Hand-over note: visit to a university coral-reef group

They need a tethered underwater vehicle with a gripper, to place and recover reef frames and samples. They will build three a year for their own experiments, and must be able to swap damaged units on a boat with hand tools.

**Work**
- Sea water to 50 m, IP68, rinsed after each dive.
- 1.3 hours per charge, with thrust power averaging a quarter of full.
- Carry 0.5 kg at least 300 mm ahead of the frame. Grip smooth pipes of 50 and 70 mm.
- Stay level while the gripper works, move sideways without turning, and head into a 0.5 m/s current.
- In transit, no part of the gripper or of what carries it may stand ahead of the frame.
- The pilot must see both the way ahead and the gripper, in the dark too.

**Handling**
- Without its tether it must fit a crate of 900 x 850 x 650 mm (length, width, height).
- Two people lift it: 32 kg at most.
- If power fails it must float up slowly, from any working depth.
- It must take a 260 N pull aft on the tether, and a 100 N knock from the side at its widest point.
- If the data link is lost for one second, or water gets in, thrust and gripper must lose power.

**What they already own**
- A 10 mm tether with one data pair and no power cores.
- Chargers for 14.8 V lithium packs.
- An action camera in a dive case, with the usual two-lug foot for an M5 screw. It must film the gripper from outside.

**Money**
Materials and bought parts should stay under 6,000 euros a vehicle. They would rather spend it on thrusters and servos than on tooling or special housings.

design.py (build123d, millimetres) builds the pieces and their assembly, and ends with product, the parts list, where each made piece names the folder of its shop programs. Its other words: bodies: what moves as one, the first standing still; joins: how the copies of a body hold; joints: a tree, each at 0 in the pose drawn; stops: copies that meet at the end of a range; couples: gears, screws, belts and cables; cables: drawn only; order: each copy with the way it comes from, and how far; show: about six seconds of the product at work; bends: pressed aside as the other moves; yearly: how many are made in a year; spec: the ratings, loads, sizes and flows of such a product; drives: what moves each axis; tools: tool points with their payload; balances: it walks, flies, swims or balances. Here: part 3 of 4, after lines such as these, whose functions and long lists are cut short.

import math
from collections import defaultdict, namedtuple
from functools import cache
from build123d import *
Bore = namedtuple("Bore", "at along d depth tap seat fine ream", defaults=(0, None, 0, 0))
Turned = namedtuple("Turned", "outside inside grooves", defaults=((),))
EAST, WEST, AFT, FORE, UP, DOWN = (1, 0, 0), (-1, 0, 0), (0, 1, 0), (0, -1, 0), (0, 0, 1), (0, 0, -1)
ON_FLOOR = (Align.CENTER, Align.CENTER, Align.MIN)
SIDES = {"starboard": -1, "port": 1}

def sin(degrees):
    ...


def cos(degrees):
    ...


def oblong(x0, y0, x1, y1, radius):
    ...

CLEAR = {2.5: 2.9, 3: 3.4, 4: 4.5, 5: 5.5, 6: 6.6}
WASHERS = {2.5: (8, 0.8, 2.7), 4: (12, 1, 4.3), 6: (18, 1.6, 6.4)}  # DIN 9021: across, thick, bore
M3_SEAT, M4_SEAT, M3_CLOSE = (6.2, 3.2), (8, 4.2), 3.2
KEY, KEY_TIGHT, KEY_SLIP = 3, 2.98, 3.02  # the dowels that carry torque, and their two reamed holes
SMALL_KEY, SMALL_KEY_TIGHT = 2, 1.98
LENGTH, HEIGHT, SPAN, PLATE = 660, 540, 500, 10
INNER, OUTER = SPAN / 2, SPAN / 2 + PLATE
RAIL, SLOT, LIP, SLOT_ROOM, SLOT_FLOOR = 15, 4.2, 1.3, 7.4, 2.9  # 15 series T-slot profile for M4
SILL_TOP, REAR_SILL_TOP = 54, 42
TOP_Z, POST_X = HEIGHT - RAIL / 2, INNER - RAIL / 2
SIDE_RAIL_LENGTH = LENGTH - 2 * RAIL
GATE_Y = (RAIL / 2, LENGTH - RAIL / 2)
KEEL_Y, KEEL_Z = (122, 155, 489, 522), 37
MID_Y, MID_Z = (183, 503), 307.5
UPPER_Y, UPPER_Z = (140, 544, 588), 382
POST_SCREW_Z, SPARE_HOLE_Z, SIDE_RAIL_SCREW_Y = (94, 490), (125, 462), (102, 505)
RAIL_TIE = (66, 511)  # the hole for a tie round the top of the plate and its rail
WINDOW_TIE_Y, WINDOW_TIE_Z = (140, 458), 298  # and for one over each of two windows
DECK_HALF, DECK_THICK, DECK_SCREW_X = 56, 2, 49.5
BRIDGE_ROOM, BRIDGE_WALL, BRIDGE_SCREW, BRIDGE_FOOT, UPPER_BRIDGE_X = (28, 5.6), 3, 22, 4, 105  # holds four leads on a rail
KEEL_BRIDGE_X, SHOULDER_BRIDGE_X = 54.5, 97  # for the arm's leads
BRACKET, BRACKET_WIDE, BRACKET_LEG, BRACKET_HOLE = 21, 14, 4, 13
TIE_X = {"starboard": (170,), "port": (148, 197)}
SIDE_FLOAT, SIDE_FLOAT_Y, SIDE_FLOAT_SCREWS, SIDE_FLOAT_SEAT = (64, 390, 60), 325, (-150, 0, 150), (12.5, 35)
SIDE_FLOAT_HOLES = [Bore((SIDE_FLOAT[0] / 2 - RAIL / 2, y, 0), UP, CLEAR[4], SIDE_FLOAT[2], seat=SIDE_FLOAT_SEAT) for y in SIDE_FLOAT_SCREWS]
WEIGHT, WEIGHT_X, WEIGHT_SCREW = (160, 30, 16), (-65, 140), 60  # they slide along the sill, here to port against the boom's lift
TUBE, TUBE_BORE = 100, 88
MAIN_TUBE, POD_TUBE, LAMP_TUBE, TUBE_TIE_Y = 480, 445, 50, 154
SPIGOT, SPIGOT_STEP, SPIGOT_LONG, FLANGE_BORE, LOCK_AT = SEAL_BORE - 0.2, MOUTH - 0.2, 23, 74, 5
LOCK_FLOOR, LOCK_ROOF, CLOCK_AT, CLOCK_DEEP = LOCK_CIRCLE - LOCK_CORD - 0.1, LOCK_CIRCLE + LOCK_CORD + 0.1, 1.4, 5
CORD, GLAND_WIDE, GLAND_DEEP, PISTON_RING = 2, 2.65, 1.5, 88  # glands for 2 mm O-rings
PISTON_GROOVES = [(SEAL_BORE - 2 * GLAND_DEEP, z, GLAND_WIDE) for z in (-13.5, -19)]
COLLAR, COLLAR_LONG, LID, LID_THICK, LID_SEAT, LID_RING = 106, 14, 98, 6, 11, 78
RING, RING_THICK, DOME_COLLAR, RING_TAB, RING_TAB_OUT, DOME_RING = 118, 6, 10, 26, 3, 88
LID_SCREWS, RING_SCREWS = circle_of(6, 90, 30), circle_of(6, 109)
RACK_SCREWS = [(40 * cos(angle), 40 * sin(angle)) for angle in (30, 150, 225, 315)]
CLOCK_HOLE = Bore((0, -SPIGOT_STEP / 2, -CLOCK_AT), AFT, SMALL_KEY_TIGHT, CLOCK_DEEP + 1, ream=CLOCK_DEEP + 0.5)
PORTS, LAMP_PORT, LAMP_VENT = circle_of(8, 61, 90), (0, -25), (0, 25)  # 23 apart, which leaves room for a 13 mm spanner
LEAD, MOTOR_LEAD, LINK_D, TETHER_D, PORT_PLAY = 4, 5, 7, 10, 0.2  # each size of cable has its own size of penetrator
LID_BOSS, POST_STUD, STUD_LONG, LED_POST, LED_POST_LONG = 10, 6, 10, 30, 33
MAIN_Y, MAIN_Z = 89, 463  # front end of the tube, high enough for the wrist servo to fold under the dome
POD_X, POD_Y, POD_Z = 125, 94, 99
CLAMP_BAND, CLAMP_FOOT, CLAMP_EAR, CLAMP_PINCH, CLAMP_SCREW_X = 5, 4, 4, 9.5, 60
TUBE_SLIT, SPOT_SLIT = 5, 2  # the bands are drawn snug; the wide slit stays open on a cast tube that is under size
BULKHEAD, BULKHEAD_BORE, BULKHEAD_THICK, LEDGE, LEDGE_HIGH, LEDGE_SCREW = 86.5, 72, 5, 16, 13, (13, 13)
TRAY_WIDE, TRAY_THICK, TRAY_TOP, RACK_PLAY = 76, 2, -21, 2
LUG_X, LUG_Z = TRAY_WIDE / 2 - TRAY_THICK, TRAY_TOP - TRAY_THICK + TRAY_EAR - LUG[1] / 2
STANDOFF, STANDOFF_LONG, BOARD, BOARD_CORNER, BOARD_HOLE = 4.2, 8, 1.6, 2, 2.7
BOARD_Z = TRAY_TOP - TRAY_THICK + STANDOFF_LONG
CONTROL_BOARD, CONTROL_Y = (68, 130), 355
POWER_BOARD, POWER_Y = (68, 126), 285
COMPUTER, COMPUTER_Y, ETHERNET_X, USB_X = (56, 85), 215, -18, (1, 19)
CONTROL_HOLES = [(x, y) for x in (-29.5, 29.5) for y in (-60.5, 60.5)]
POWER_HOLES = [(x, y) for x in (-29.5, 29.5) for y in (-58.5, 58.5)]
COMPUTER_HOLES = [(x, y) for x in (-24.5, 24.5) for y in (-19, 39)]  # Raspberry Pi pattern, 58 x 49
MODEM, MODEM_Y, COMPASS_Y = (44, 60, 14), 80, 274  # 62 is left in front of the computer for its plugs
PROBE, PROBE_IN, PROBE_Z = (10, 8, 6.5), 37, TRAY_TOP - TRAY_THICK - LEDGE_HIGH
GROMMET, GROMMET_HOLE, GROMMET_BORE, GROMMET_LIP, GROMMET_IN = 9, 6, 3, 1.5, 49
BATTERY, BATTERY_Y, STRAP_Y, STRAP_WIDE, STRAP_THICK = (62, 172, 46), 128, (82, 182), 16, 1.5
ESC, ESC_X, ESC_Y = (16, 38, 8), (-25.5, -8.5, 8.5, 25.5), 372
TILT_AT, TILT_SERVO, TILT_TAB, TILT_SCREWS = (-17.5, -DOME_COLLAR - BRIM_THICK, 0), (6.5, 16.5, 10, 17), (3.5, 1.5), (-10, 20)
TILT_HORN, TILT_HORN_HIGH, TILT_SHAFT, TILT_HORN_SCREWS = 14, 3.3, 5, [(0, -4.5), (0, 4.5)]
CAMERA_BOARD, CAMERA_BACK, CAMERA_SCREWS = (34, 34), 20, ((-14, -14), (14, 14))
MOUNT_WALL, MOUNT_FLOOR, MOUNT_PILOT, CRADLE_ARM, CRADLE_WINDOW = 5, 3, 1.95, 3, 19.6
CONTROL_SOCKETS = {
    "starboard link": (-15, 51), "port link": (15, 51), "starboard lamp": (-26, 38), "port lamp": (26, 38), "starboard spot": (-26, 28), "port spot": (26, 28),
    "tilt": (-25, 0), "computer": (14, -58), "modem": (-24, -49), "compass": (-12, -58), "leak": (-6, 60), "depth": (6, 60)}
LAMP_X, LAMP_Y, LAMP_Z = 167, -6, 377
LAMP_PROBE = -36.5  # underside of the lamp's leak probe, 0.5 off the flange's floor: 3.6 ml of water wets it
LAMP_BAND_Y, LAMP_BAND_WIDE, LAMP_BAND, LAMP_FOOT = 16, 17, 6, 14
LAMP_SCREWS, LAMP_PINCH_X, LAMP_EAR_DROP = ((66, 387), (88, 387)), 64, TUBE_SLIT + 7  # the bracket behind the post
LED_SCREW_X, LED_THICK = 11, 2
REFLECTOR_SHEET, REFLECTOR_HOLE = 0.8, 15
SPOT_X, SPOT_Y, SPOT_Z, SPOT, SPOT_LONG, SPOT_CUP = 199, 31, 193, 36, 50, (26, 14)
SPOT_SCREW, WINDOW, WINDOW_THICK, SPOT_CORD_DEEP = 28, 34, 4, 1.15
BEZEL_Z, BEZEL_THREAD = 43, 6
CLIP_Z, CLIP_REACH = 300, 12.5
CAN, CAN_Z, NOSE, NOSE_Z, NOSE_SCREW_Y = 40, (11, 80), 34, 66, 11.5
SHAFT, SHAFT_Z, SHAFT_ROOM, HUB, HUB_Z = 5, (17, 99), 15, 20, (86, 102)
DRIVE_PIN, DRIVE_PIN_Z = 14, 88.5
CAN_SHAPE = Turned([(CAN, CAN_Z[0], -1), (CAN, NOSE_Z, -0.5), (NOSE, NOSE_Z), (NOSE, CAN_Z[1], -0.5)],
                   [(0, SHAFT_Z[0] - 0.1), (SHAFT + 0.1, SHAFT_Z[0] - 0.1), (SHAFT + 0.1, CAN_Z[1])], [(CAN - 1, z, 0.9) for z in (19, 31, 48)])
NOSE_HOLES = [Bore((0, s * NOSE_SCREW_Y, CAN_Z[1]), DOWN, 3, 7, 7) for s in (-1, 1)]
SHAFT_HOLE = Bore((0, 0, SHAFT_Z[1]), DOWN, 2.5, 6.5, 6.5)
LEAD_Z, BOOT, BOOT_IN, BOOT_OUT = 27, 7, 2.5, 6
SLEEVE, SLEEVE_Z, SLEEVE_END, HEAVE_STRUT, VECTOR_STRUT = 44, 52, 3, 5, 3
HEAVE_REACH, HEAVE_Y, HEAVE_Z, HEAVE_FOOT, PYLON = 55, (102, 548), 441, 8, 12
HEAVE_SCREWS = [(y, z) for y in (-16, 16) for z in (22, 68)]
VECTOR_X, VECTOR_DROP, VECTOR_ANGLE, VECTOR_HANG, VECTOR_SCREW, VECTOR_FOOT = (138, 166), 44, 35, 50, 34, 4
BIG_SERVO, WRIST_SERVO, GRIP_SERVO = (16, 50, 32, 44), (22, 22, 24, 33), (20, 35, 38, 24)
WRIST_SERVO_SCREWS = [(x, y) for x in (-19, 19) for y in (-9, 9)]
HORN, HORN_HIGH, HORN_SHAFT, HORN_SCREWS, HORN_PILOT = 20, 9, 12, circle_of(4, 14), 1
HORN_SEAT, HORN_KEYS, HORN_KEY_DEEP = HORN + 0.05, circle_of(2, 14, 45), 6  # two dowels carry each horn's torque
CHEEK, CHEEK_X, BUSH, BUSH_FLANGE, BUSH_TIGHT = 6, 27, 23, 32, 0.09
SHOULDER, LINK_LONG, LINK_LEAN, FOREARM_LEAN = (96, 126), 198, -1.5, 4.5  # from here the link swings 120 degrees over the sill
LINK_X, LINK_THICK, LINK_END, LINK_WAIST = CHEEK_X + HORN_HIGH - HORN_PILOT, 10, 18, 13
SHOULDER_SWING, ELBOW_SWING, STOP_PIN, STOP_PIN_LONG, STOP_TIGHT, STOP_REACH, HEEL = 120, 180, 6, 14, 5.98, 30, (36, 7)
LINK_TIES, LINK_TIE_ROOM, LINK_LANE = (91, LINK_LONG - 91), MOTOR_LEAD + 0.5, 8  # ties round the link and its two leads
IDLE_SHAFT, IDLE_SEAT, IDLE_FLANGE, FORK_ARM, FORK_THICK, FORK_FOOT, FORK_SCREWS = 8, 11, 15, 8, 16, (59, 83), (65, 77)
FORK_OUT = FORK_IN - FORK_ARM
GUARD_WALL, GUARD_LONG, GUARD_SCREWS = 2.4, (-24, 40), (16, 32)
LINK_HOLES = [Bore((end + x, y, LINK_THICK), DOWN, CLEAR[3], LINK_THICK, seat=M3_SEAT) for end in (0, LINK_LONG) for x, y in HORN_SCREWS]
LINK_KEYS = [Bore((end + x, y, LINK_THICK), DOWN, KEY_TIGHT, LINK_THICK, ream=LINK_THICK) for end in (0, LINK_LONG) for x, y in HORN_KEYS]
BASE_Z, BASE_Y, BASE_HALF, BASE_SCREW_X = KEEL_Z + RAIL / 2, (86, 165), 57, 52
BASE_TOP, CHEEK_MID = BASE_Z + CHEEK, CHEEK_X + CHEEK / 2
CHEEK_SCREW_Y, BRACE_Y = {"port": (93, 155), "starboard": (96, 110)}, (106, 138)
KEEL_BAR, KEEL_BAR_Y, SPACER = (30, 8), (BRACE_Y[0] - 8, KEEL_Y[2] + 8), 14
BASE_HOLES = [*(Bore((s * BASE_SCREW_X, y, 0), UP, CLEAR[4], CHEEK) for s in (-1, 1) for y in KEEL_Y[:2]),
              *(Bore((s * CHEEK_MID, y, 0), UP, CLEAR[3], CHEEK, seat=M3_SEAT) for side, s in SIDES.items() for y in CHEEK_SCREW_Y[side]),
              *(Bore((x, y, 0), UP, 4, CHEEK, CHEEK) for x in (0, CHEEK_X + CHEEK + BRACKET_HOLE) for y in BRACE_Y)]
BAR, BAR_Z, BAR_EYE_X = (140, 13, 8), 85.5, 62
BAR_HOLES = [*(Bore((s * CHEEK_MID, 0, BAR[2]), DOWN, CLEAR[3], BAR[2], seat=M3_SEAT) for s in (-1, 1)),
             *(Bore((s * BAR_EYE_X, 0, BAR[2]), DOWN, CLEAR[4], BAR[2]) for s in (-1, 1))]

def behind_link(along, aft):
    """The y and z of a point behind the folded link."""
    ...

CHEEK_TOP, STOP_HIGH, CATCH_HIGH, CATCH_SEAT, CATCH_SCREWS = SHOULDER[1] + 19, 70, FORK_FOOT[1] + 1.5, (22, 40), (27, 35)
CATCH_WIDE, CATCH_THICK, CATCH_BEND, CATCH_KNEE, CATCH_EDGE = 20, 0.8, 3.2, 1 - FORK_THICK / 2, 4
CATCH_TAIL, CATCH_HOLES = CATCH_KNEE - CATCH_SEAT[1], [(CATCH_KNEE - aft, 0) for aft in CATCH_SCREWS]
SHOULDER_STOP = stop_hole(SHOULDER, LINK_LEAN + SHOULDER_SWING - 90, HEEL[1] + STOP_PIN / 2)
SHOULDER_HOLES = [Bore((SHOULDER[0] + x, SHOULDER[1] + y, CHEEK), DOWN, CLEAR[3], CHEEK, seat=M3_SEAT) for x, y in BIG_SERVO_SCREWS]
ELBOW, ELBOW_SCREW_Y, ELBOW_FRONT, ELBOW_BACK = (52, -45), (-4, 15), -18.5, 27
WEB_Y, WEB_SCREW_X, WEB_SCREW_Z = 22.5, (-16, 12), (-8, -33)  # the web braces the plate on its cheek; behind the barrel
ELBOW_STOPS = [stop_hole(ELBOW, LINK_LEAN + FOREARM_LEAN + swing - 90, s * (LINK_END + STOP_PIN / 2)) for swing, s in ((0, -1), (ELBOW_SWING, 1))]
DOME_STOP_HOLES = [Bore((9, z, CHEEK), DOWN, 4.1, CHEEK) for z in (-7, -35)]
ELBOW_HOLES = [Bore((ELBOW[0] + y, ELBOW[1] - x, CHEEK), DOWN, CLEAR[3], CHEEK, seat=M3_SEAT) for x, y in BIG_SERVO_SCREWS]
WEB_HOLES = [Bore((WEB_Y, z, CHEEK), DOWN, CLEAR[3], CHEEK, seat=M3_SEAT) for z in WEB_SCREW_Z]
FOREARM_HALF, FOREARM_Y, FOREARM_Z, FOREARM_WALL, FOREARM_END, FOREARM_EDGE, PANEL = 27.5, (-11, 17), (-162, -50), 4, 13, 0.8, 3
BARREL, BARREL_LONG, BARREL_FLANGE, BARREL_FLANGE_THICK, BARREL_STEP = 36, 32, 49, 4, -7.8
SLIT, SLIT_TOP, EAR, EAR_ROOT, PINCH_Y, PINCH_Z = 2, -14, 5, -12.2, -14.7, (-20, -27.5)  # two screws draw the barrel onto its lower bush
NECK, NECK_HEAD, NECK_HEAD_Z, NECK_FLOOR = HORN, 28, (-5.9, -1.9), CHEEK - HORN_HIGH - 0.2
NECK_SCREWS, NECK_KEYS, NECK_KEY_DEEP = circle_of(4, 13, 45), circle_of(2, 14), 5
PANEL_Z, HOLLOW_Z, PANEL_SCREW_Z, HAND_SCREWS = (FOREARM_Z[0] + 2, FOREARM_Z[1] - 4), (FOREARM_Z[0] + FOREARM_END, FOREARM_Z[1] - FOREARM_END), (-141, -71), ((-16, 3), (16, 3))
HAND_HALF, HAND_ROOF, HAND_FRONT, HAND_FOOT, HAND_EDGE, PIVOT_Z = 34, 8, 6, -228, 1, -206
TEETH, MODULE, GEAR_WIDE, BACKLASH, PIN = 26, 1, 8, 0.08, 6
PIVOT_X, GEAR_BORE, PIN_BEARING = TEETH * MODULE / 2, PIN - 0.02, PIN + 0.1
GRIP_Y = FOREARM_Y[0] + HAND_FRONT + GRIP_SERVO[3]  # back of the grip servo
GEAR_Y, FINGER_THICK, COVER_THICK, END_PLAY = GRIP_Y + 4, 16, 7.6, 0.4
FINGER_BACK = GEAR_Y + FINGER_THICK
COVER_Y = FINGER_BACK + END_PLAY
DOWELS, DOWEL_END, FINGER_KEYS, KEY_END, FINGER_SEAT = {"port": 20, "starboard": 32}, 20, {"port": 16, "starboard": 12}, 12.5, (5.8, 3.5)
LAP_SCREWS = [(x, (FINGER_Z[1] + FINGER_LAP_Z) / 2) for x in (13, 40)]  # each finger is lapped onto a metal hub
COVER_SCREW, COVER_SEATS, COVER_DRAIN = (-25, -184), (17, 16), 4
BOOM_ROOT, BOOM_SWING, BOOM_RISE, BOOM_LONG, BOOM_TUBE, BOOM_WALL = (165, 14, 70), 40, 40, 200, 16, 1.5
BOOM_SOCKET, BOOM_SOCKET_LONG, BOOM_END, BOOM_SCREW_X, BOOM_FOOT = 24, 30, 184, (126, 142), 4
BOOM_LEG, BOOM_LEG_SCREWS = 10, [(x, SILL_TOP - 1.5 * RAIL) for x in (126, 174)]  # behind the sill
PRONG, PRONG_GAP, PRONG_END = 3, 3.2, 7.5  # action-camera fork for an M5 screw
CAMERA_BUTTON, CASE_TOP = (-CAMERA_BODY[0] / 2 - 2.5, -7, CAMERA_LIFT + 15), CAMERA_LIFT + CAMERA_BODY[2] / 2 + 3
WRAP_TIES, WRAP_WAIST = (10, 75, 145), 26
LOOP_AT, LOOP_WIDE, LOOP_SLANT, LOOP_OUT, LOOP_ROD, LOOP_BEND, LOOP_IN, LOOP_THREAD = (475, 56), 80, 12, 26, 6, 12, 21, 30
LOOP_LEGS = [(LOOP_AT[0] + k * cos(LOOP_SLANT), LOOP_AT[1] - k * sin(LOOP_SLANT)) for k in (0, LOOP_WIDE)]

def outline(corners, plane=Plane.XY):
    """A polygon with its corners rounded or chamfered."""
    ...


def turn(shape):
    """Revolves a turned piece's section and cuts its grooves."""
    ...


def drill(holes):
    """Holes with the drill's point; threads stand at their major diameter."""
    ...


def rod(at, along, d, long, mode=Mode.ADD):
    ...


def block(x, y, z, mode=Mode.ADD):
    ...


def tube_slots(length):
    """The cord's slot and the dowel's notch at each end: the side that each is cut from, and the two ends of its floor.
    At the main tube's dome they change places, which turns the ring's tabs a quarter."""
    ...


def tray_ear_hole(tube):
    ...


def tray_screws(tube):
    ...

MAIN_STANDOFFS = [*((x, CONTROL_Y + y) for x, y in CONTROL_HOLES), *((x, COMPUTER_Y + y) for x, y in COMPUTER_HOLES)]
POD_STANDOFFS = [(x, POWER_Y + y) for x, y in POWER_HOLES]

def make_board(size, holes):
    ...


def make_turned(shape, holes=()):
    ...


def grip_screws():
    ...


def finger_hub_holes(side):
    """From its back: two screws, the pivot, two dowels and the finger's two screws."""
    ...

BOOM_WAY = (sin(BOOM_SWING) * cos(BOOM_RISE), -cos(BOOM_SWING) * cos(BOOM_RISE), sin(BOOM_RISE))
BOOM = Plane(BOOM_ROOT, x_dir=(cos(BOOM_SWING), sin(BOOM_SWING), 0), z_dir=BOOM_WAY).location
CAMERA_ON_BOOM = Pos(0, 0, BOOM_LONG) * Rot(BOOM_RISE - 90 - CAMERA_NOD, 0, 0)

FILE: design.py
def make_camera_module():
    with BuildPart() as camera:
        add(make_board(CAMERA_BOARD, CAMERA_SCREWS))
        block((-9, 9), (-9, 9), (BOARD, 9))
        rod((0, 0, 9), UP, 14, 9)
        rod((0, 0, 18), UP, 19, 5)
    return camera.part


def make_led_module():
    with BuildPart() as led:
        Cylinder(LED_POST / 2, LED_THICK, align=ON_FLOOR)
        rod((0, 0, LED_THICK), UP, REFLECTOR_HOLE - 1, 1.5)
        drill([Bore((s * LED_SCREW_X, 0, 0), UP, CLEAR[2.5], LED_THICK) for s in (-1, 1)])
    return led.part


def make_motor_can():
    with BuildPart() as can:
        turn(CAN_SHAPE)
        drill(NOSE_HOLES)
        rod((CAN / 2, 0, LEAD_Z), WEST, BOOT, BOOT_IN, Mode.SUBTRACT)
    return can.part


def make_propeller_shaft():
    with BuildPart() as shaft:
        turn(Turned([(SHAFT, SHAFT_Z[0], -0.4), (SHAFT, SHAFT_Z[1], -0.4)], []))
        drill([SHAFT_HOLE, Bore((SHAFT / 2, 0, DRIVE_PIN_Z), WEST, SMALL_KEY_TIGHT, SHAFT)])
    return shaft.part


def make_servo_case(size, screws, back=(), through=False, idle=False):
    behind, on, wide, high = size
    with BuildPart() as case:
        extrude(outline(oblong(-behind, -wide / 2, on, wide / 2, 1.5 if wide < 30 else 4)), -high)
        rod((0, 0, 0), DOWN, HORN_SHAFT + 0.1, high if through else 14, Mode.SUBTRACT)
        if idle:
            turn(Turned([(IDLE_SHAFT, -high - FORK_ARM - 1.5, -0.5), (IDLE_SHAFT, -high)], []))
        drill([*(Bore((x, y, 0), DOWN, 3, 9, 9) for x, y in screws), *(Bore((x, y, -high), UP, 3, 9, 9) for x, y in back)])
    return case.part


def make_tilt_servo():
    behind, on, wide, high = TILT_SERVO
    with BuildPart() as case:
        extrude(outline(oblong(-behind, -wide / 2, on, wide / 2, 1)), -high)
        extrude(outline(oblong(TILT_SCREWS[0] - 3, -wide / 2, TILT_SCREWS[1] + 3, wide / 2, 1), Plane.XY.offset(-TILT_TAB[0])), -TILT_TAB[1])
        rod((0, 0, 0), DOWN, TILT_SHAFT + 0.1, 8, Mode.SUBTRACT)
        drill([Bore((x, 0, -TILT_TAB[0]), DOWN, 2.4, TILT_TAB[1]) for x in TILT_SCREWS])
    return case.part


def make_tilt_horn():
    with BuildPart() as horn:
        turn(Turned([(TILT_SHAFT, -7.9), (TILT_SHAFT, 0.1), (TILT_HORN, 0.1), (TILT_HORN, TILT_HORN_HIGH)], []))
        for x, y in TILT_HORN_SCREWS:
            rod((x, y, 0), UP, 2.5, TILT_HORN_HIGH, Mode.SUBTRACT)
    return horn.part


def make_servo_horn():
    with BuildPart() as horn:
        turn(Turned([(HORN_SHAFT, -13.9), (HORN_SHAFT, 0.1), (HORN, 0.1), (HORN, HORN_HIGH, -0.4)], []))
        drill([*(Bore((x, y, HORN_HIGH), DOWN, 3, 7.5, 7.5) for x, y in HORN_SCREWS), *(Bore((x, y, HORN_HIGH), DOWN, KEY_SLIP, HORN_KEY_DEEP) for x, y in HORN_KEYS)])
    return horn.part


def make_grip_horns():
    high, out = GRIP_SERVO[3], GEAR_Y - GRIP_Y
    with BuildPart() as horns:
        turn(Turned([(HORN, -high - 5, -0.4), (HORN, -high - 0.1), (HORN_SHAFT, -high - 0.1), (HORN_SHAFT, 0.1), (HORN, 0.1), (HORN, out)], []))
        for x, y in HORN_SCREWS:
            rod((x, y, out), DOWN, 3, out - 0.1, Mode.SUBTRACT)
            rod((x, y, -high - 5), UP, 3, 4, Mode.SUBTRACT)
        for x, y in HORN_KEYS:
            rod((-x, y, out), DOWN, KEY_SLIP, out - 0.1, Mode.SUBTRACT)
        rod((0, 0, -high - 5), UP, 5, 2, Mode.SUBTRACT)
    return horns.part


def make_dowel(d, long):
    return make_turned(Turned([(d, 0, -d / 10), (d, long, -d / 10)], []))


# ======== Where each copy sits, and the order in which it goes in

PLACES, BODIES, JOINS, ORDER = defaultdict(list), defaultdict(list, frame=[]), [], []
JOINTS, DRIVES = [], []


def at(point, z_dir=UP, x_dir=None):
    return Plane(point, x_dir=x_dir, z_dir=z_dir).location


def point_of(place, *point):
    return [round(v, 3) for v in (place * Pos(*point)).position]


def heading(place, way):
    return [round(v, 5) for v in (place * Pos(way)).position - place.position]


def copy_of(piece, place, body="frame"):
    PLACES[piece].append(place)
    BODIES[body].append(f"{piece}-{len(PLACES[piece])}")
    return BODIES[body][-1]


def copies(piece, shape):
    return [place * shape for place in PLACES[piece]]


class Group:
    """What is built aside as one. Places and ways are given in its own frame."""

    def __init__(self, name, frame=Location(), body="frame"):
        self.name, self.frame, self.body, self.steps = name, frame, body, []

    def step(self, names, way, travel, **how):
        self.steps.append({"put": names, **({"from": heading(self.frame, way), "travel": travel} if way else {}), **how})

    def put(self, piece, place=Location(), way=None, travel=40, body=None, **how):
        name = copy_of(piece, self.frame * place, body or self.body)
        self.step([name], way, travel, **how)
        return name

    def unit(self, parts, way, travel):
        names = [copy_of(piece, self.frame * place, body or self.body) for piece, place, body in parts]
        self.step(names, way, travel)
        return names

    def fasten(self, piece, points, way, travel=None, body=None):
        """Screws, nuts or fittings that bear at these points and come in from one side."""
        travel = travel or float(piece.rpartition("x")[2]) + 3
        return self.unit([(piece, at(p, way), body) for p in points], way, travel)

    def add(self, group, way=None, travel=40, **how):
        ORDER.append({"group": group.name, "steps": group.steps})
        self.step([f"@{group.name}"], way, travel, **how)


class Rail(Group):
    """A rail with the slot nuts that are slid into it."""

    def __init__(self, piece, middle, along, length, x_dir=AFT):
        super().__init__(f"{piece.lower()} {len(PLACES[piece]) + 1}")
        self.middle, self.along, self.length, self.nuts = middle, along, length, []
        self.copy = self.put(piece, at(middle, along, x_dir))

    def take(self, group, screw, faces, out, grip, travel=None):
        if not self.nuts:
            self.step(self.nuts, self.along, self.length)
        self.nuts += [copy_of("Slot nut", at(face, out, self.along)) for face in faces]
        group.fasten(screw, [Vector(face) + Vector(out) * grip for face in faces], out, travel)


def cross_rail(y, z):
    return Rail("Cross rail", (0, y, z), EAST, SPAN)


def on(place, points, z):
    return [point_of(place, x, y, z) for x, y in points]


def seats(place, holes):
    """Where the heads of the screws in these holes bear."""
    return [point_of(place, *(Vector(h.at) + Vector(h.along) * (h.seat[1] if h.seat else 0))) for h in holes]


def thruster(name, frame, duct, propeller, rpm):
    pod = Group(name, frame)
    can, *_, shaft = pod.unit([("Motor can", Location(), None), ("Tail cap", Location(), None), ("Lead boot", at((CAN / 2, 0, LEAD_Z), EAST), None),
                               ("Propeller shaft", Location(), name)], None, 0)
    JOINS.append([pod.put(f"Dowel {SMALL_KEY}x{DRIVE_PIN}", at((-DRIVE_PIN / 2, 0, DRIVE_PIN_Z), EAST), EAST, 15, name), shaft, "press"])
    pod.put(duct, way=UP, travel=90)
    pod.fasten("Button screw M3x8", [(h.at[0], h.at[1], CAN_Z[1] + SLEEVE_END) for h in NOSE_HOLES], UP)
    pod.put(propeller, way=UP, travel=50, body=name)
    pod.fasten("Washer M2.5", [SHAFT_HOLE.at], UP, 10, name)
    pod.fasten("Button screw M2.5x6", [(0, 0, SHAFT_Z[1] + WASHERS[2.5][1])], UP, body=name)
    JOINTS.append({"name": name, "type": "hinge", "on": "frame", "moves": name, "at": point_of(frame, 0, 0, NOSE_Z), "axis": heading(frame, UP)})
    DRIVES.append({"joint": name, "by": [can, shaft], "rated": 0.2, "peak": 0.3, "speed": 6 * rpm, "brake": False})
    return pod


def flange(name, frame, piece, ring, face):
    end = Group(name, frame)
    spigot = end.put(piece)
    JOINS.append([end.put(f"Dowel {SMALL_KEY}x8", at(Vector(CLOCK_HOLE.at) + Vector(AFT) * CLOCK_DEEP, FORE), FORE, 20), spigot, "press"])
    for d, z, wide in PISTON_GROOVES:
        end.put("Piston O-ring", Pos(0, 0, z + wide / 2), DOWN, 15)
    end.put(ring, Pos(0, 0, face - GLAND_DEEP + CORD / 2), UP, 10)
    return end


def dome_end(name, frame):
    end = flange(name, frame, "Dome flange", "Dome O-ring", DOME_COLLAR)
    end.put("Dome", Pos(0, 0, DOME_COLLAR), UP, 10)
    end.put("Dome ring", Pos(0, 0, DOME_COLLAR), UP, 55)
    end.fasten("Button screw M3x14", [(x, y, DOME_COLLAR + RING_THICK) for x, y in RING_SCREWS], UP)
    return end


def lid_end(name, frame, lid, fittings=()):
    end = flange(name, frame, "End flange", "Lid O-ring", LID_SEAT)
    end.lid = end.put(lid, Pos(0, 0, LID_SEAT), UP, 20)
    end.fasten("Black screw M3x12", [(x, y, LID_SEAT + LID_THICK) for x, y in LID_SCREWS], UP)
    for piece, (x, y) in fittings:
        end.put(piece, Pos(x, y, LID_SEAT + LID_THICK), UP, 25)
    return end


def front_of(frame):
    return frame * at((0, 0, 0), FORE, EAST)


def back_of(frame, length):
    return frame * at((0, length, 0), AFT, WEST)


def clamp(housing, piece, place, bore, slit, screw, way, travel):
    """Slides a clamp onto the housing's tube and draws it shut."""
    JOINS.append([housing.put(piece, place, way, travel), housing.tube, "clamp"])
    for fastener, s in ((screw, 1), ("Lock nut M3", -1)):
        housing.fasten(fastener, [point_of(place, s * (slit / 2 + CLAMP_EAR), bore / 2 + CLAMP_PINCH, RAIL / 2)], heading(place, (s, 0, 0)), 22)


def clamp_pair(housing, piece, ys):
    for y, way in zip(ys, (FORE, AFT)):
        clamp(housing, piece, at((0, y + RAIL / 2, 0), FORE, EAST), TUBE, TUBE_SLIT, "Cap screw M3x20", way, 90)


def bolt_down(group, housing, rails, x):
    """Sets a housing's clamps on two rails and screws them down."""
    group.add(housing, UP, 130)
    for rail in rails:
        rail.take(group, "Button screw M4x8", [(x + s * CLAMP_SCREW_X, rail.middle[1], rail.middle[2] + RAIL / 2) for s in (-1, 1)], UP, CLAMP_FOOT, 130)


def close(housing, front, back, length):
    housing.add(back, AFT, length + 60)
    housing.add(front, FORE, 70)
    for side, start, end in tube_slots(length)[::2]:
        housing.put("Locking cord", back_of(Location(), 0) * at((0, 0, start.Z), side.cross(start - end), side), in_place="threaded")


def rack(name, frame, piece, length, standoffs):
    shelf = Group(name, frame)
    shelf.tray = shelf.put(piece, Pos(0, 0, TRAY_TOP - TRAY_THICK))
    for standoff in shelf.unit([("Standoff", Pos(x, y, TRAY_TOP - TRAY_THICK), None) for x, y in standoffs], DOWN, 12):
        JOINS.append([standoff, shelf.tray, "press"])
    shelf.put("Grommet", Pos(0, length - GROMMET_IN, TRAY_TOP - TRAY_THICK), UP, 8)
    shelf.put("Bulkhead", at((0, SPIGOT_LONG + RACK_PLAY, 0), AFT, WEST), FORE, 25)
    rear = shelf.put("Bulkhead", at((0, length - SPIGOT_LONG, 0), FORE, EAST), AFT, 25)
    JOINS.append([shelf.put("Leak probe", Pos(0, length - PROBE_IN, PROBE_Z - PROBE[2]), DOWN, 10), rear, "glue"])
    shelf.fasten("Tapping screw 2.9x9.5", [(x, y, TRAY_TOP) for x, y in tray_screws(length)[2:]], UP)
    for s in (-1, 1):
        shelf.fasten("Tapping screw 2.9x9.5", [(s * TRAY_WIDE / 2, tray_ear_hole(length)[0], LUG_Z)], (s, 0, 0))
    return shelf


def board_on(shelf, piece, y, holes):
    shelf.put(piece, Pos(0, y, BOARD_Z), UP, 60)
    shelf.fasten("Button screw M2.5x8", [(u, y + v, BOARD_Z + BOARD) for u, v in holes], UP)


def taped_on(shelf, piece, x, y):
    JOINS.append([shelf.put(piece, Pos(x, y, TRAY_TOP), UP, 70), shelf.tray, "glue"])


def hang(shelf, back):
    back.add(shelf, DOWN, 30)
    for x, y in RACK_SCREWS:
        back.put("Button screw M3x10", at((x, y, -SPIGOT_LONG - BULKHEAD_THICK), DOWN), path=[heading(back.frame, move) for move in ((0, 0, -13), (x, y, 0))])


def camera_head(frame):
    head, servo, centre = Group("camera head", frame), at(TILT_AT, EAST, AFT), Pos(0, TILT_AT[1], 0)
    head.put("Camera mount")
    drive = head.unit([("Tilt servo", servo, None), ("Tilt horn", servo, "camera")], EAST, 20)
    head.fasten("Tapping screw 2.2x6.5", on(servo, [(x, 0) for x in TILT_SCREWS], -TILT_TAB[0]), EAST)
    head.put("Camera cradle", centre, EAST, 10, "camera")
    head.fasten("Button screw M2.5x6", on(servo, TILT_HORN_SCREWS, TILT_HORN_HIGH + CRADLE_ARM), EAST, body="camera")
    board = centre * at((0, CAMERA_BACK, 0), FORE, EAST)
    head.put("Camera module", board, AFT, 26, "camera")
    head.fasten("Tapping screw 2.2x6.5", on(board, CAMERA_SCREWS, 0), AFT, body="camera")
    JOINTS.append({"name": "camera", "type": "hinge", "on": "frame", "moves": "camera", "at": point_of(frame, *TILT_AT), "axis": EAST, "range": [-30, 60]})
    DRIVES.append({"joint": "camera", "by": drive, "rated": 0.04, "peak": 0.15, "speed": 90, "brake": False})
    return head


def main_housing():
    """With its rear locking cord out and its clamps eased, the tube is drawn forward off the rack, over the unfolded arm."""
    frame = Pos(0, MAIN_Y, MAIN_Z)
    shelf = rack("main rack", frame, "Main tray", MAIN_TUBE, MAIN_STANDOFFS)
    shelf.add(camera_head(frame), FORE, 60)
    shelf.fasten("Tapping screw 2.9x13", [(x, y, TRAY_TOP + MOUNT_FLOOR) for x, y in tray_screws(MAIN_TUBE)[:2]], UP)
    board_on(shelf, "Control board", CONTROL_Y, CONTROL_HOLES)
    board_on(shelf, "Computer", COMPUTER_Y, COMPUTER_HOLES)
    for piece, y in (("Tether modem", MODEM_Y), ("Inertial unit", COMPASS_Y)):
        taped_on(shelf, piece, 0, y)
    side = ["Lamp penetrator", "Lamp penetrator", "Link penetrator"]
    fittings = zip(["Vent plug", *side, "Depth sensor", *side[::-1], "Tether penetrator"], [*PORTS, (0, 0)])
    back = lid_end("main back", back_of(frame, MAIN_TUBE), "Main lid", fittings)
    hang(shelf, back)
    housing = Group("main housing", frame)
    housing.tube = housing.put("Main tube", at((0, 0, 0), AFT, WEST))
    clamp_pair(housing, "Main clamp", [y - MAIN_Y for y in UPPER_Y[:2]])
    close(housing, dome_end("main front", front_of(frame) * Rot(0, 0, 90)), back, MAIN_TUBE)
    JOINS.append([housing.put("Tube tie", at((0, TUBE_TIE_Y - MAIN_Y, 0), AFT, DOWN), in_place="tied"), housing.tube, "tie"])
    return housing


def battery_pod(side):
    """The pack is charged in place, through the socket in the lid and with the vent plug out. To renew it, the clamps and the rear locking cord
    are undone, and the tube is lifted over the sill (to port, with the boom off) and drawn forward off the rack, which stays on its cables."""
    frame = Pos(SIDES[side] * POD_X, POD_Y, POD_Z)
    shelf = rack(f"{side} rack", frame, "Pod tray", POD_TUBE, POD_STANDOFFS)
    shelf.fasten("Tapping screw 2.9x9.5", [(x, y, TRAY_TOP) for x, y in tray_screws(POD_TUBE)[:2]], UP)
    board_on(shelf, "Power board", POWER_Y, POWER_HOLES)
    for x in ESC_X:
        taped_on(shelf, "Speed controller", x, ESC_Y)
    battery = shelf.put("Battery", Pos(0, BATTERY_Y, TRAY_TOP), UP, 80)
    for y in STRAP_Y:
        strap = shelf.put("Battery strap", Pos(0, y, TRAY_TOP), in_place="threaded")
        JOINS.extend([[strap, battery, "tie"], [strap, shelf.tray, "tie"]])
    motors = ["Motor penetrator"] * 2
    fittings = zip(["Link penetrator", *motors, "Main switch", "Vent plug", "Charge socket", *motors, "Motor penetrator"], [*PORTS, (0, 0)])
    back = lid_end(f"{side} pod back", back_of(frame, POD_TUBE), "Pod lid", fittings)
    hang(shelf, back)
    pod = Group(f"{side} pod", frame)
    pod.tube = pod.put("Pod tube", at((0, 0, 0), AFT, WEST))
    clamp_pair(pod, "Pod clamp", [y - POD_Y for y in KEEL_Y[1:3]])
    close(pod, lid_end(f"{side} pod front", front_of(frame), "Blank lid"), back, POD_TUBE)
    return pod


def big_lamp(side):
    s = SIDES[side]
    frame = Pos(s * LAMP_X, LAMP_Y, LAMP_Z)
    back = lid_end(f"{side} lamp back", back_of(frame, LAMP_TUBE), "Lamp lid", [("Lamp penetrator", LAMP_PORT), ("Vent plug", LAMP_VENT)])
    JOINS.append([back.put("Leak probe", at((0, LAMP_PROBE, LID_SEAT - PROBE[0] / 2), AFT, UP), DOWN, 40), back.lid, "glue"])
    root = at((0, 0, LID_SEAT - LID_BOSS), DOWN, EAST)
    back.put("LED post", root, DOWN, 40)
    back.put("Lamp LED", root * Pos(0, 0, LED_POST_LONG), DOWN, 10)
    face = root * Pos(0, 0, LED_POST_LONG + LED_THICK + REFLECTOR_SHEET)
    back.put("Reflector", face, DOWN, 10)
    back.fasten("Button screw M2.5x8", on(face, [(k * LED_SCREW_X, 0) for k in (-1, 1)], 0), DOWN)
    lamp = Group(f"{side} lamp", frame)
    tube = lamp.put("Lamp tube", at((0, 0, 0), AFT, WEST))
    JOINS.append([lamp.put(f"{side.title()} lamp bracket", Pos(0, LAMP_BAND_Y - LAMP_Y, 0), AFT, 40), tube, "clamp"])
    pinch = (s * LAMP_PINCH_X, LAMP_BAND_Y - LAMP_Y + LAMP_BAND_WIDE / 2)
    lamp.fasten("Cap screw M4x40", [(*pinch, 2 * (LAMP_SCREWS[0][1] - LAMP_Z))], UP)
    lamp.fasten("Lock nut M4", [(*pinch, -LAMP_EAR_DROP)], DOWN, 12)
    close(lamp, dome_end(f"{side} lamp front", front_of(frame)), back, LAMP_TUBE)
    return lamp


def small_lamp(side):
    lamp = Group(f"{side} spot", at((SIDES[side] * SPOT_X, SPOT_Y, SPOT_Z), FORE, EAST))
    lamp.tube = lamp.put("Spot body")
    JOINS.append([lamp.put("Spot resin", Pos(0, 0, LID_THICK), UP, 50), lamp.tube, "glue"])  # poured in round the lead
    JOINS.append([lamp.put("Spot LED", Pos(0, 0, SPOT_LONG - SPOT_CUP[1]), UP, 20), lamp.tube, "glue"])
    lamp.put("Spot O-ring", Pos(0, 0, SPOT_LONG - SPOT_CORD_DEEP + 0.75), UP, 6)
    lamp.put("Spot window", Pos(0, 0, SPOT_LONG), UP, 6)
    lamp.put("Spot bezel", Pos(0, 0, BEZEL_Z), UP, 16)
    lamp.put("Lamp penetrator", Rot(180, 0, 0), DOWN, 10)
    clamp(lamp, "Spot clamp", at((0, 0, SPOT_Y - RAIL), UP, (0, SIDES[side], 0)), SPOT, SPOT_SLIT, "Cap screw M3x16", DOWN, 50)
    return lamp


def gate(name, y, piece, sill_top):
    frame, long = Group(name), HEIGHT - RAIL - sill_top
    sill, top = Rail("Sill", (0, y, sill_top - RAIL), EAST, SPAN), cross_rail(y, TOP_Z)
    frame.sill, frame.top = sill, top
    frame.posts = {s: Rail(piece, (s * POST_X, y, sill_top + long / 2), UP, long) for s in (-1, 1)}
    frame.add(sill)
    for part in (*frame.posts.values(), top):
        frame.add(part, UP, 20)
    for s, post in frame.posts.items():
        for rail, z, up in ((sill, sill_top, 1), (top, HEIGHT - RAIL, -1)):
            x = s * (INNER - RAIL)
            frame.put("Corner bracket", at((x, y, z), (0, s * up, 0), (-s, 0, 0)), (-s, 0, up), 20)
            rail.take(frame, "Button screw M4x8", [(x - s * BRACKET_HOLE, y, z)], (0, 0, up), BRACKET_LEG, 30)
            post.take(frame, "Button screw M4x8", [(x, y, z + up * BRACKET_HOLE)], (-s, 0, 0), BRACKET_LEG, 30)
    return frame


def floats(frame, place):
    for side, s in SIDES.items():
        foam = frame.put(f"{side.title()} float", place, heading(place, AFT), 20)
        for x in TIE_X[side]:
            tie = frame.put("Float tie", place * Pos(s * x, 0, 0), in_place="tied")
            JOINS.extend([tie, other, "tie"] for other in (foam, frame.top.copy))


def boom(front):
    foot = front.put("Boom foot", way=UP, travel=30)
    front.sill.take(front, "Button screw M4x8", [(x, GATE_Y[0], SILL_TOP) for x in BOOM_SCREW_X], UP, BOOM_FOOT)
    front.sill.take(front, "Button screw M4x14", [(x, RAIL, z) for x, z in BOOM_LEG_SCREWS], AFT, BOOM_LEG)
    stick = Group("boom", BOOM)
    tube = stick.put("Boom tube")
    JOINS.extend([[stick.put("Boom head", way=UP, travel=30), tube, "glue"], [tube, foot, "glue"]])
    stick.unit([("Dive case", CAMERA_ON_BOOM, None), ("Action camera", CAMERA_ON_BOOM, None), ("Case latch", CAMERA_ON_BOOM, None),
                ("Camera button", CAMERA_ON_BOOM * at(CAMERA_BUTTON, WEST), None)], heading(CAMERA_ON_BOOM, UP), 30)
    half = 1.5 * PRONG + PRONG_GAP
    stick.fasten("Cap screw M5x25", [(half, 0, BOOM_LONG)], EAST)
    stick.fasten("Lock nut M5", [(-half, 0, BOOM_LONG)], WEST, 12)
    wrap = stick.put("Boom wrap", way=DOWN, travel=BOOM_LONG + 10)
    JOINS.append([wrap, tube, "glue"])  # wound on and taped
    for along in WRAP_TIES:
        JOINS.append([stick.put("Wrap tie", Pos(0, 0, along), in_place="tied"), wrap, "tie"])
    front.add(stick, BOOM_WAY, 90)


LINK_WAY = (0, -sin(LINK_LEAN), cos(LINK_LEAN))
LINK = at((LINK_X, *SHOULDER), EAST, LINK_WAY)
ELBOW_AT = point_of(LINK, LINK_LONG, 0, -LINK_X)
ARM = Pos(ELBOW_AT) * Rot(-FOREARM_LEAN, 0, 0) * Pos(0, -ELBOW[0], -ELBOW[1])


def press_keys(group, host, long, points, way):
    """Presses dowels into their host, which they enter from this side; the points are their inner ends."""
    for key in group.unit([(f"Dowel {KEY}x{long}", at(point, way), None) for point in points], way, long + 5):
        JOINS.append([key, host, "press"])


def press_stops(group, cheek, outside, holes):
    for hole in holes:
        JOINS.append([group.put(f"Dowel {STOP_PIN}x{STOP_PIN_LONG}", outside * Pos(*hole.at[:2]), EAST, 20), cheek, "press"])


def finger_hub(side):
    return at((SIDES[side] * PIVOT_X, FINGER_BACK, PIVOT_Z), FORE, EAST)


def finger(side):
    s = SIDES[side]
    jaw, place = Group(f"{side} finger", ARM, f"{side} finger"), at((s * PIVOT_X, GEAR_Y, PIVOT_Z), AFT, EAST if s > 0 else UP)
    gear = jaw.put("Drive gear" if s > 0 else "Second gear", place)
    JOINS.append([jaw.put(f"Dowel {PIN}x{DOWELS[side]}", at((s * PIVOT_X, GEAR_Y + DOWEL_END, PIVOT_Z), FORE), AFT, 35), gear, "press"])
    press_keys(jaw, gear, FINGER_KEYS[side], on(place, HORN_KEYS, KEY_END - FINGER_KEYS[side]), AFT)
    jaw.put(f"{side.title()} finger hub", finger_hub(side), AFT, 25)
    jaw.put(f"{side.title()} finger", way=FORE, travel=20)
    jaw.fasten("Button screw M3x14", [(s * x, GEAR_Y, z) for x, z in LAP_SCREWS], FORE)
    return jaw


def wrist_barrel():
    bearing, neck = Group("wrist barrel", ARM, "elbow"), Group("wrist neck", ARM, "forearm")
    barrel = bearing.put("Wrist barrel")
    JOINS.append([bearing.put("Joint bush", Pos(0, 0, BARREL_STEP - CHEEK), UP, 16), barrel, "press"])
    JOINS.append([bearing.put("Joint bush", at((0, 0, CHEEK - BARREL_LONG), DOWN), DOWN, 12), barrel, "clamp"])
    bearing.fasten("Cap screw M2.5x10", [(EAR, PINCH_Y, z) for z in PINCH_Z], EAST)
    journal = neck.put("Wrist neck")
    press_keys(neck, journal, 10, [(x, -y, NECK_FLOOR - NECK_KEY_DEEP) for x, y in HORN_KEYS], UP)
    press_keys(neck, journal, 10, [(x, y, FOREARM_Z[1] + NECK_KEY_DEEP) for x, y in NECK_KEYS], DOWN)
    bearing.add(neck, UP, 60)
    return bearing

def hand(joint):
    """Builds the forearm and the hand onto the wrist's neck."""
    limb = Group("forearm", ARM, "forearm")
    limb.steps = joint.steps
    limb.put("Forearm", way=DOWN, travel=10)
    heads = [copy_of("Cap screw M3x20", ARM * at((x, y, HOLLOW_Z[1]), DOWN), "forearm") for x, y in NECK_SCREWS]
    for screw in heads:
        limb.step([screw], None, 0, path=[[25 * v for v in heading(ARM, DOWN)], [25 * v for v in heading(ARM, FORE)]])
    limb.put("Forearm panel", way=FORE, travel=25)
    for s in (-1, 1):
        limb.fasten("Tapping screw 2.2x9.5", [(s * FOREARM_HALF, 2, z) for z in PANEL_SCREW_Z], (s, 0, 0))
    limb.put("Hand housing", way=DOWN, travel=10)
    limb.fasten("Button screw M4x12", [(x, y, FOREARM_Z[0] - HAND_ROOF + 3) for x, y in HAND_SCREWS], DOWN)
    servo = at((PIVOT_X, GRIP_Y, PIVOT_Z), AFT, UP)
    limb.unit([("Grip servo", servo, None), ("Grip horns", servo, "port finger")], AFT, 40)
    limb.fasten("Cap screw M3x10", [(x, FOREARM_Y[0] + M3_SEAT[1], z) for x, z in grip_screws()], FORE)
    for side, screw in (("port", "Cap screw M3x16"), ("starboard", "Cap screw M3x12")):
        limb.add(finger(side), AFT, 35)
        limb.fasten(screw, seats(finger_hub(side), finger_hub_holes(side)[:2]), AFT, body=f"{side} finger")
    limb.put("Gear cover", way=AFT, travel=30)
    back = COVER_Y + COVER_THICK
    limb.fasten("Cap screw M3x16", [(x, back - COVER_SEATS[0], z) for x, z in grip_screws()[2:]], AFT, 35)
    limb.fasten("Tapping screw 2.9x16", [(COVER_SCREW[0], back - COVER_SEATS[1], COVER_SCREW[1])], AFT, 35)


def elbow():
    joint = Group("elbow", ARM, "elbow")
    plate = joint.put("Elbow plate")
    wrist = at((0, 0, CHEEK), DOWN, EAST)
    joint.unit([("Wrist servo", wrist, None), ("Wrist horn", wrist, "forearm")], UP, 15)
    JOINS.append([joint.put("Joint bush", wrist, DOWN, 12), plate, "press"])
    joint.add(wrist_barrel(), DOWN, 15)
    joint.fasten("Button screw M3x16", on(Location(), WRIST_SERVO_SCREWS, -BARREL_FLANGE_THICK), DOWN)
    outside = at((CHEEK_X, 0, 0), EAST, AFT)
    cheek = joint.put("Elbow cheek", outside, EAST, 15)
    joint.put("Guard cheek", at((-CHEEK_X - CHEEK, 0, 0), EAST, AFT), WEST, 15)
    joint.put("Elbow web", at((0, WEB_Y + CHEEK / 2, 0), FORE, EAST), AFT, 20)
    heads = [*((s * CHEEK_MID, y) for s in (-1, 1) for y in ELBOW_SCREW_Y), *((x, WEB_Y) for x in WEB_SCREW_X)]
    joint.fasten("Button screw M3x12", on(Location(), heads, CHEEK), UP)
    joint.fasten("Cap screw M3x10", seats(outside, WEB_HOLES), EAST)
    press_stops(joint, cheek, outside, ELBOW_STOPS)
    stop = at((-CHEEK_X - 2 * CHEEK, 0, 0), EAST, AFT)
    joint.put("Dome stop", stop, WEST, 15)
    joint.fasten("Button screw M4x12", on(stop, [hole.at[:2] for hole in DOME_STOP_HOLES], 0), WEST)
    servo = at((CHEEK_X, *ELBOW), EAST, DOWN)
    JOINS.append([joint.put("Cheek bush", servo, EAST, 12), cheek, "press"])
    joint.unit([("Joint servo", servo, None), ("Joint horn", ARM.inverse() * LINK * Pos(LINK_LONG, 0, CHEEK_X - LINK_X), "upper arm")], WEST, 75)
    joint.fasten("Cap screw M3x10", seats(outside, ELBOW_HOLES), EAST)
    hand(joint)
    return joint


def fork(whole, end):
    """Sets a fork on the link and over the idle shaft of the servo at this end."""
    frame = LINK * Pos(end, 0, 0) * Rot(0, 0, 180 * (end > 0))
    half = Group("elbow fork" if end else "shoulder fork", frame, "upper arm")
    yoke = half.put("Joint fork", at((0, FORK_THICK / 2, 0), FORE, EAST))
    JOINS.append([half.put("Idle bush", Pos(0, 0, FORK_OUT), UP, 12), yoke, "press"])
    if end:
        half.put("Elbow guard", Pos(0, 0, FORK_OUT), DOWN, 12)
        half.fasten("Button screw M3x10", [(x, 0, FORK_OUT - GUARD_WALL) for x in GUARD_SCREWS], DOWN)
    whole.add(half, WEST, 75)
    whole.fasten("Cap screw M4x16", on(frame, [(x, 0) for x in FORK_SCREWS], LINK_THICK - M4_SEAT[1]), EAST, 25, "upper arm")


def arm():
    whole, floor, outside = Group("arm"), Pos(0, 0, BASE_Z), at((CHEEK_X, 0, 0), EAST, AFT)
    whole.put("Arm base", floor)
    cheek = whole.put("Shoulder cheek", outside, UP, 10)
    press_stops(whole, cheek, outside, [SHOULDER_STOP])
    whole.put("Bar post", at((-CHEEK_X - CHEEK, 0, 0), EAST, AFT), UP, 10)
    whole.fasten("Cap screw M3x10", seats(floor, [h for h in BASE_HOLES if h.seat]), DOWN, 18)
    corner = CHEEK_X + CHEEK
    whole.unit([("Corner bracket", at((corner, y, BASE_TOP), FORE, EAST), None) for y in BRACE_Y], (1, 0, 1), 20)
    whole.fasten("Button screw M4x10", [(corner + BRACKET_HOLE, y, BASE_TOP + BRACKET_LEG) for y in BRACE_Y], UP, 30)
    whole.fasten("Button screw M4x10", [(corner + BRACKET_LEG, y, BASE_TOP + BRACKET_HOLE) for y in BRACE_Y], EAST, 30)
    whole.put("Keel bar", Pos(0, 0, BASE_TOP), UP, 20)
    whole.fasten("Button screw M4x14", [(0, y, BASE_TOP + KEEL_BAR[1]) for y in BRACE_Y], UP)
    bar = at((0, BASE_Y[0], BAR_Z), FORE, EAST)
    whole.put("Base bar", bar, FORE, 10)
    whole.fasten("Cap screw M3x12", seats(bar, BAR_HOLES[:2]), FORE, 20)
    servo = at((CHEEK_X, *SHOULDER), EAST, AFT)
    JOINS.append([whole.put("Cheek bush", servo, EAST, 12), cheek, "press"])
    whole.unit([("Joint servo", servo, None), ("Joint horn", LINK * Pos(0, 0, CHEEK_X - LINK_X), "upper arm")], WEST, 75)
    whole.fasten("Cap screw M3x10", seats(outside, SHOULDER_HOLES), EAST)
    upper = Group("upper link", LINK, "upper arm")
    link = upper.put("Upper link")
    press_keys(upper, link, 12, on(Location(), [hole.at[:2] for hole in LINK_KEYS], HORN_PILOT - HORN_KEY_DEEP + 1), UP)
    whole.add(upper, EAST, 15)
    whole.fasten("Cap screw M3x12", seats(LINK, LINK_HOLES[:4]), EAST, 20, "upper arm")
    fork(whole, 0)
    catch = at((CHEEK_MID, *behind_link(CATCH_HIGH, CATCH_KNEE)), LINK_WAY, heading(LINK, AFT))
    whole.put("Stow catch", catch, LINK_WAY, 15)
    whole.fasten("Button screw M3x8", on(catch, CATCH_HOLES, CATCH_THICK), LINK_WAY)
    whole.add(elbow(), WEST, 130)
    whole.fasten("Cap screw M3x12", seats(LINK, LINK_HOLES[4:]), EAST, 20, "upper arm")
    fork(whole, LINK_LONG)
    for along in LINK_TIES:
        JOINS.append([whole.put("Link tie", LINK * Pos(along, 0, 0), body="upper arm", in_place="tied"), link, "tie"])
    return whole


def keel():
    """The arm and both battery pods on three of the bottom rails."""
    bottom, rails = Group("keel"), [cross_rail(y, KEEL_Z) for y in KEEL_Y[:3]]
    bottom.add(rails[1])
    bottom.add(rails[0], FORE, 20)
    bottom.add(rails[2], AFT, 20)
    bottom.add(arm(), UP, 20)
    for rail, y in zip(rails, KEEL_Y[:2]):
        rail.take(bottom, "Button screw M4x10", [(s * BASE_SCREW_X, y, BASE_Z) for s in (-1, 1)], UP, CHEEK)
    bottom.put("Spacer", Pos(0, KEEL_Y[2], BASE_Z), EAST, 30)
    rails[2].take(bottom, "Button screw M4x18", [(0, KEEL_Y[2], BASE_Z)], UP, CHEEK + KEEL_BAR[1])
    cable_bridges(bottom, rails[2], KEEL_BRIDGE_X, "Button screw M4x8")
    cable_bridges(bottom, rails[0], SHOULDER_BRIDGE_X, "Button screw M4x8", sides=[SIDES["port"]])
    for side, s in SIDES.items():
        bolt_down(bottom, battery_pod(side), rails[1:], s * POD_X)
    return bottom


def vector_frame(end, s):
    way = Vector(s * sin(VECTOR_ANGLE) * (1, -1)[end], cos(VECTOR_ANGLE), 0)
    return at(Vector(s * VECTOR_X[end], MID_Y[end], MID_Z - RAIL / 2 - VECTOR_DROP) - way * VECTOR_HANG, way, UP)


def heave_frame(end, s):
    return at((s * (OUTER + HEAVE_REACH), HEAVE_Y[end], HEAVE_Z), UP, (-s, 0, 0))


def handed(end, s):
    return "Right" if s * (1, -1)[end] > 0 else "Left"


def thruster_beam(end):
    beam, rail = Group(f"{ENDS[end]} beam"), cross_rail(MID_Y[end], MID_Z)
    beam.add(rail)
    for side, s in SIDES.items():
        beam.add(thruster(f"{ENDS[end]} {side} thrust", vector_frame(end, s), "Vector duct", f"{handed(end, s)} vector propeller", 3600), DOWN, 20)
        rail.take(beam, "Button screw M4x8", [(s * VECTOR_X[end] + k * VECTOR_SCREW, MID_Y[end], MID_Z - RAIL / 2) for k in (-1, 1)], DOWN, VECTOR_FOOT)
    beam.rail = rail
    return beam


def cable_bridges(group, rail, x, screw, under=0, sides=(-1, 1)):
    _, y, z = Vector(rail.middle) + Vector(UP) * (RAIL / 2)
    group.unit([("Cable bridge", at((s * x, y, z + under), UP, (s, 0, 0)), None) for s in sides], UP, 15)
    rail.take(group, screw, [(s * x, y, z) for s in sides], UP, under + BRIDGE_FOOT)


def middle_deck():
    deck, (front, rear), top = Group("middle deck"), (thruster_beam(end) for end in (0, 1)), MID_Z + RAIL / 2
    deck.put("Deck", Pos(0, 0, top))
    for beam in (front, rear):
        deck.add(beam, DOWN, 30)
    front.rail.take(deck, "Button screw M4x6", [(s * DECK_SCREW_X, MID_Y[0], top) for s in (-1, 1)], UP, DECK_THICK)
    cable_bridges(deck, rear.rail, DECK_SCREW_X, "Button screw M4x10", DECK_THICK)
    return deck


def side_wall(side):
    s, out = SIDES[side], (SIDES[side], 0, 0)
    wall, inward = Group(f"{side} wall"), (-s, 0, 0)
    wall.plate = wall.put("Side plate", at((min(s * INNER, s * OUTER), 0, 0), EAST, AFT))
    wall.rail = rail = Rail("Side rail", (s * POST_X, LENGTH / 2, TOP_Z), AFT, SIDE_RAIL_LENGTH, EAST)
    wall.add(rail, inward, 20)
    rail.take(wall, "Button screw M4x14", [(s * INNER, y, TOP_Z) for y in SIDE_RAIL_SCREW_Y], out, PLATE)
    foam = at((s * (INNER - SIDE_FLOAT[0] / 2), SIDE_FLOAT_Y, HEIGHT - RAIL - SIDE_FLOAT[2]), UP, out)
    wall.put("Side float", foam, inward, 20)
    wall.fasten("Washer M4", seats(foam, SIDE_FLOAT_HOLES), DOWN, 40)
    grip = SIDE_FLOAT[2] - SIDE_FLOAT_SEAT[1] + WASHERS[4][1]
    rail.take(wall, "Cap screw M4x30", [(s * POST_X, SIDE_FLOAT_Y + y, HEIGHT - RAIL) for y in SIDE_FLOAT_SCREWS], DOWN, grip, 70)
    for end in (0, 1):
        wall.add(thruster(f"{ENDS[end]} {side} heave", heave_frame(end, s), f"{ENDS[end].title()} duct", f"{handed(end, s)} heave propeller", 3000), out, 20)
        holes = [(HEAVE_Y[end] + y, HEAVE_Z + z) for y, z in HEAVE_SCREWS]
        wall.fasten("Button screw M4x25", [(s * INNER, *p) for p in holes], inward)
        wall.fasten("Lock nut M4", [(s * (OUTER + HEAVE_FOOT), *p) for p in holes], out, 9)
    if side == "starboard":
        loop = Group("tether loop")
        loop.put("Tether loop", at((-OUTER, *LOOP_AT), WEST, (0, cos(LOOP_SLANT), -sin(LOOP_SLANT))))
        for piece, x in (("Nut M6", -OUTER - WASHERS[6][1]), ("Washer M6", -OUTER)):
            loop.unit([(piece, at((x, *p), WEST), None) for p in LOOP_LEGS], EAST, 30)
        wall.add(loop, WEST, 25)
        for piece, x in (("Washer M6", -INNER), ("Lock nut M6", WASHERS[6][1] - INNER)):
            wall.fasten(piece, [(x, *p) for p in LOOP_LEGS], EAST, 14)
    return wall


def vehicle():
    rov = Group("vehicle")
    rov.steps = ORDER
    gates = [gate("front gate", GATE_Y[0], "Post", SILL_TOP), gate("rear gate", GATE_Y[1], "Rear post", REAR_SILL_TOP)]
    front = gates[0]
    for side, s in SIDES.items():
        post, inward, face = front.posts[s], (-s, 0, 0), s * (INNER - RAIL)
        front.add(small_lamp(side), inward, 20)
        post.take(front, "Button screw M4x8", [(face, GATE_Y[0], SPOT_Z + k * SPOT_SCREW) for k in (-1, 1)], inward, CLAMP_FOOT)
        front.put("Cable clip", at((face, GATE_Y[0], CLIP_Z), inward, (0, 0, s)), inward, 10)
        post.take(front, "Button screw M4x6", [(face, GATE_Y[0], CLIP_Z)], inward, 2)
    post = front.posts[SIDES["starboard"]]
    post.nuts.append(copy_of("Slot nut", at((-POST_X, 0, SILL_TOP + 5), FORE, UP)))  # a spare one
    JOINS.append([post.nuts[-1], front.sill.copy, "rests"])
    boom(front)
    floats(front, Pos(0, RAIL, HEIGHT - RAIL))
    JOINS.append([front.put("Top pad", Pos(0, 0, HEIGHT), UP, 15), front.top.copy, "glue"])  # taped on
    floats(gates[1], Pos(0, LENGTH - RAIL, HEIGHT - RAIL) * Rot(0, 0, 180))
    for x in WEIGHT_X:
        gates[1].put("Trim weight", at((x, LENGTH - RAIL, REAR_SILL_TOP - RAIL), FORE, EAST), FORE, 20)
        faces = [(x + k * WEIGHT_SCREW, LENGTH - RAIL, REAR_SILL_TOP - RAIL / 2) for k in (-1, 1)]
        gates[1].sill.take(gates[1], "Cap screw M4x20", faces, FORE, WEIGHT[2])
    deck, rails = Group("upper deck"), [cross_rail(y, UPPER_Z) for y in UPPER_Y]
    deck.add(rails[0])
    deck.add(rails[1], AFT, 20)
    bolt_down(deck, main_housing(), rails[:2], 0)
    for rail in rails[:2]:
        cable_bridges(deck, rail, UPPER_BRIDGE_X, "Button screw M4x8")
    rail_ends = [*((y, KEEL_Z) for y in KEEL_Y), *((y, MID_Z) for y in MID_Y), *((y, UPPER_Z) for y in UPPER_Y)]
    rov.add(side_wall("port"))
    for part in (deck, rails[2], middle_deck(), keel(), cross_rail(KEEL_Y[3], KEEL_Z)):
        rov.add(part, WEST, SPAN + 20)
    rov.fasten("Button screw M4x18", [(OUTER, *p) for p in rail_ends], EAST)
    starboard = side_wall("starboard")
    rov.add(starboard, WEST, 40)
    rov.fasten("Button screw M4x18", [(-OUTER, *p) for p in rail_ends], WEST)
    for frame, y, way in zip(gates, GATE_Y, (FORE, AFT)):
        rov.add(frame, way, 90)
        for s, post in frame.posts.items():
            post.take(rov, "Black screw M4x14", [(s * INNER, y, z) for z in POST_SCREW_Z], (s, 0, 0), PLATE)
    for side, s in SIDES.items():
        rov.add(big_lamp(side), path=[[-s * 20, 0, 0], [0, -120, 0]])
        rov.fasten("Button screw M4x30", [(s * OUTER, *p) for p in LAMP_SCREWS], (s, 0, 0))
        rov.fasten("Lock nut M4", [(s * (INNER - LAMP_FOOT), *p) for p in LAMP_SCREWS], (-s, 0, 0), 10)
    tie = rov.put("Rail tie", Pos(0, RAIL_TIE[0], 0), in_place="tied")
    JOINS.extend([tie, other, "tie"] for other in (starboard.plate, starboard.rail.copy))
    for y in WINDOW_TIE_Y:
        JOINS.append([rov.put("Window tie", Pos(0, y, 0), in_place="tied"), starboard.plate, "tie"])


ENDS = ("front", "rear")
vehicle()


# ======== Cables and cords

# A lead's crimped contacts pass its penetrator one by one, and then click into their plug
WIRE, SERVO_CORE, TWINE_D, CORD_D = 2, 1.2, 2, 6
JACKET, YELLOW, TWINE = "black rubber", "#e8c81e rubber", "white fabric"
MAIN_LID_Y, POD_LID_Y = MAIN_Y + MAIN_TUBE + LID_SEAT, POD_Y + POD_TUBE + LID_SEAT
UPPER_LANE, MID_LANE = UPPER_Z + RAIL / 2 + LEAD / 2 + 0.3, MID_Z + RAIL / 2 + DECK_THICK + MOTOR_LEAD / 2 + 0.3  # under the cable bridges
LANE_X, LANE_PITCH, PLUG_Z = 80, 6, BOARD_Z + BOARD + 1


def course(corners, radius):
    """Points and directions along straight runs, joined by bends as wide as they allow, up to this radius."""
    corners = [Vector(c) for c in corners]
    legs = [b - a for a, b in zip(corners, corners[1:])]
    ways = [leg.normalized() for leg in legs]
    share = [0, *(math.tan(math.radians(a.get_angle(b)) / 2) for a, b in zip(ways, ways[1:])), 0]
    marks = [(corners[0], ways[0])]
    for k, (before, after) in enumerate(zip(ways, ways[1:]), 1):
        bend = min(radius, *(legs[j].length / (share[j] + share[j + 1]) for j in (k - 1, k)))
        start, inward = corners[k] - before * (bend * share[k]), (after - before * after.dot(before)).normalized()
        steps = math.ceil(before.get_angle(after) / 40)
        for angle in (before.get_angle(after) * j / steps for j in range(steps + 1)):
            marks.append((start + (before * sin(angle) + inward * (1 - cos(angle))) * bend, before * cos(angle) + inward * sin(angle)))
    marks.append((corners[-1], ways[-1]))
    return [mark for mark, after in zip(marks, [*marks[1:], None]) if not after or (after[0] - mark[0]).length > 0.4]


def cable(d, *runs, finish=JACKET, sweep=6):
    """Each run is a list of corners on the frame, or a body and its corners; between runs the cable hangs free."""
    through = []
    for body, corners in (run if isinstance(run, tuple) else ("frame", run) for run in runs):
        through += [[body, [round(v, 3) for v in point], [round(v, 4) for v in way]] for point, way in course(corners, sweep * d)]
    return {"d": d, "finish": finish, "through": through}


def moved(place, *points):
    return [point_of(place, *point) for point in points]


def turns(centre, u, v, step, quarters):
    """Corners that the bends round off to a coil."""
    return [Vector(centre) + Vector(u) * (cos(90 * k + 45) * 2 ** 0.5) + Vector(v) * (sin(90 * k + 45) * 2 ** 0.5) + Vector(step) * (k / 4) for k in range(quarters)]


def arch(start, end, top):
    """From one upright plug to another."""
    return [start, (*start[:2], top), (*end[:2], top), end]


def control_plug(name):
    x, y = CONTROL_SOCKETS[name]
    return x, MAIN_Y + CONTROL_Y + y, MAIN_Z + PLUG_Z
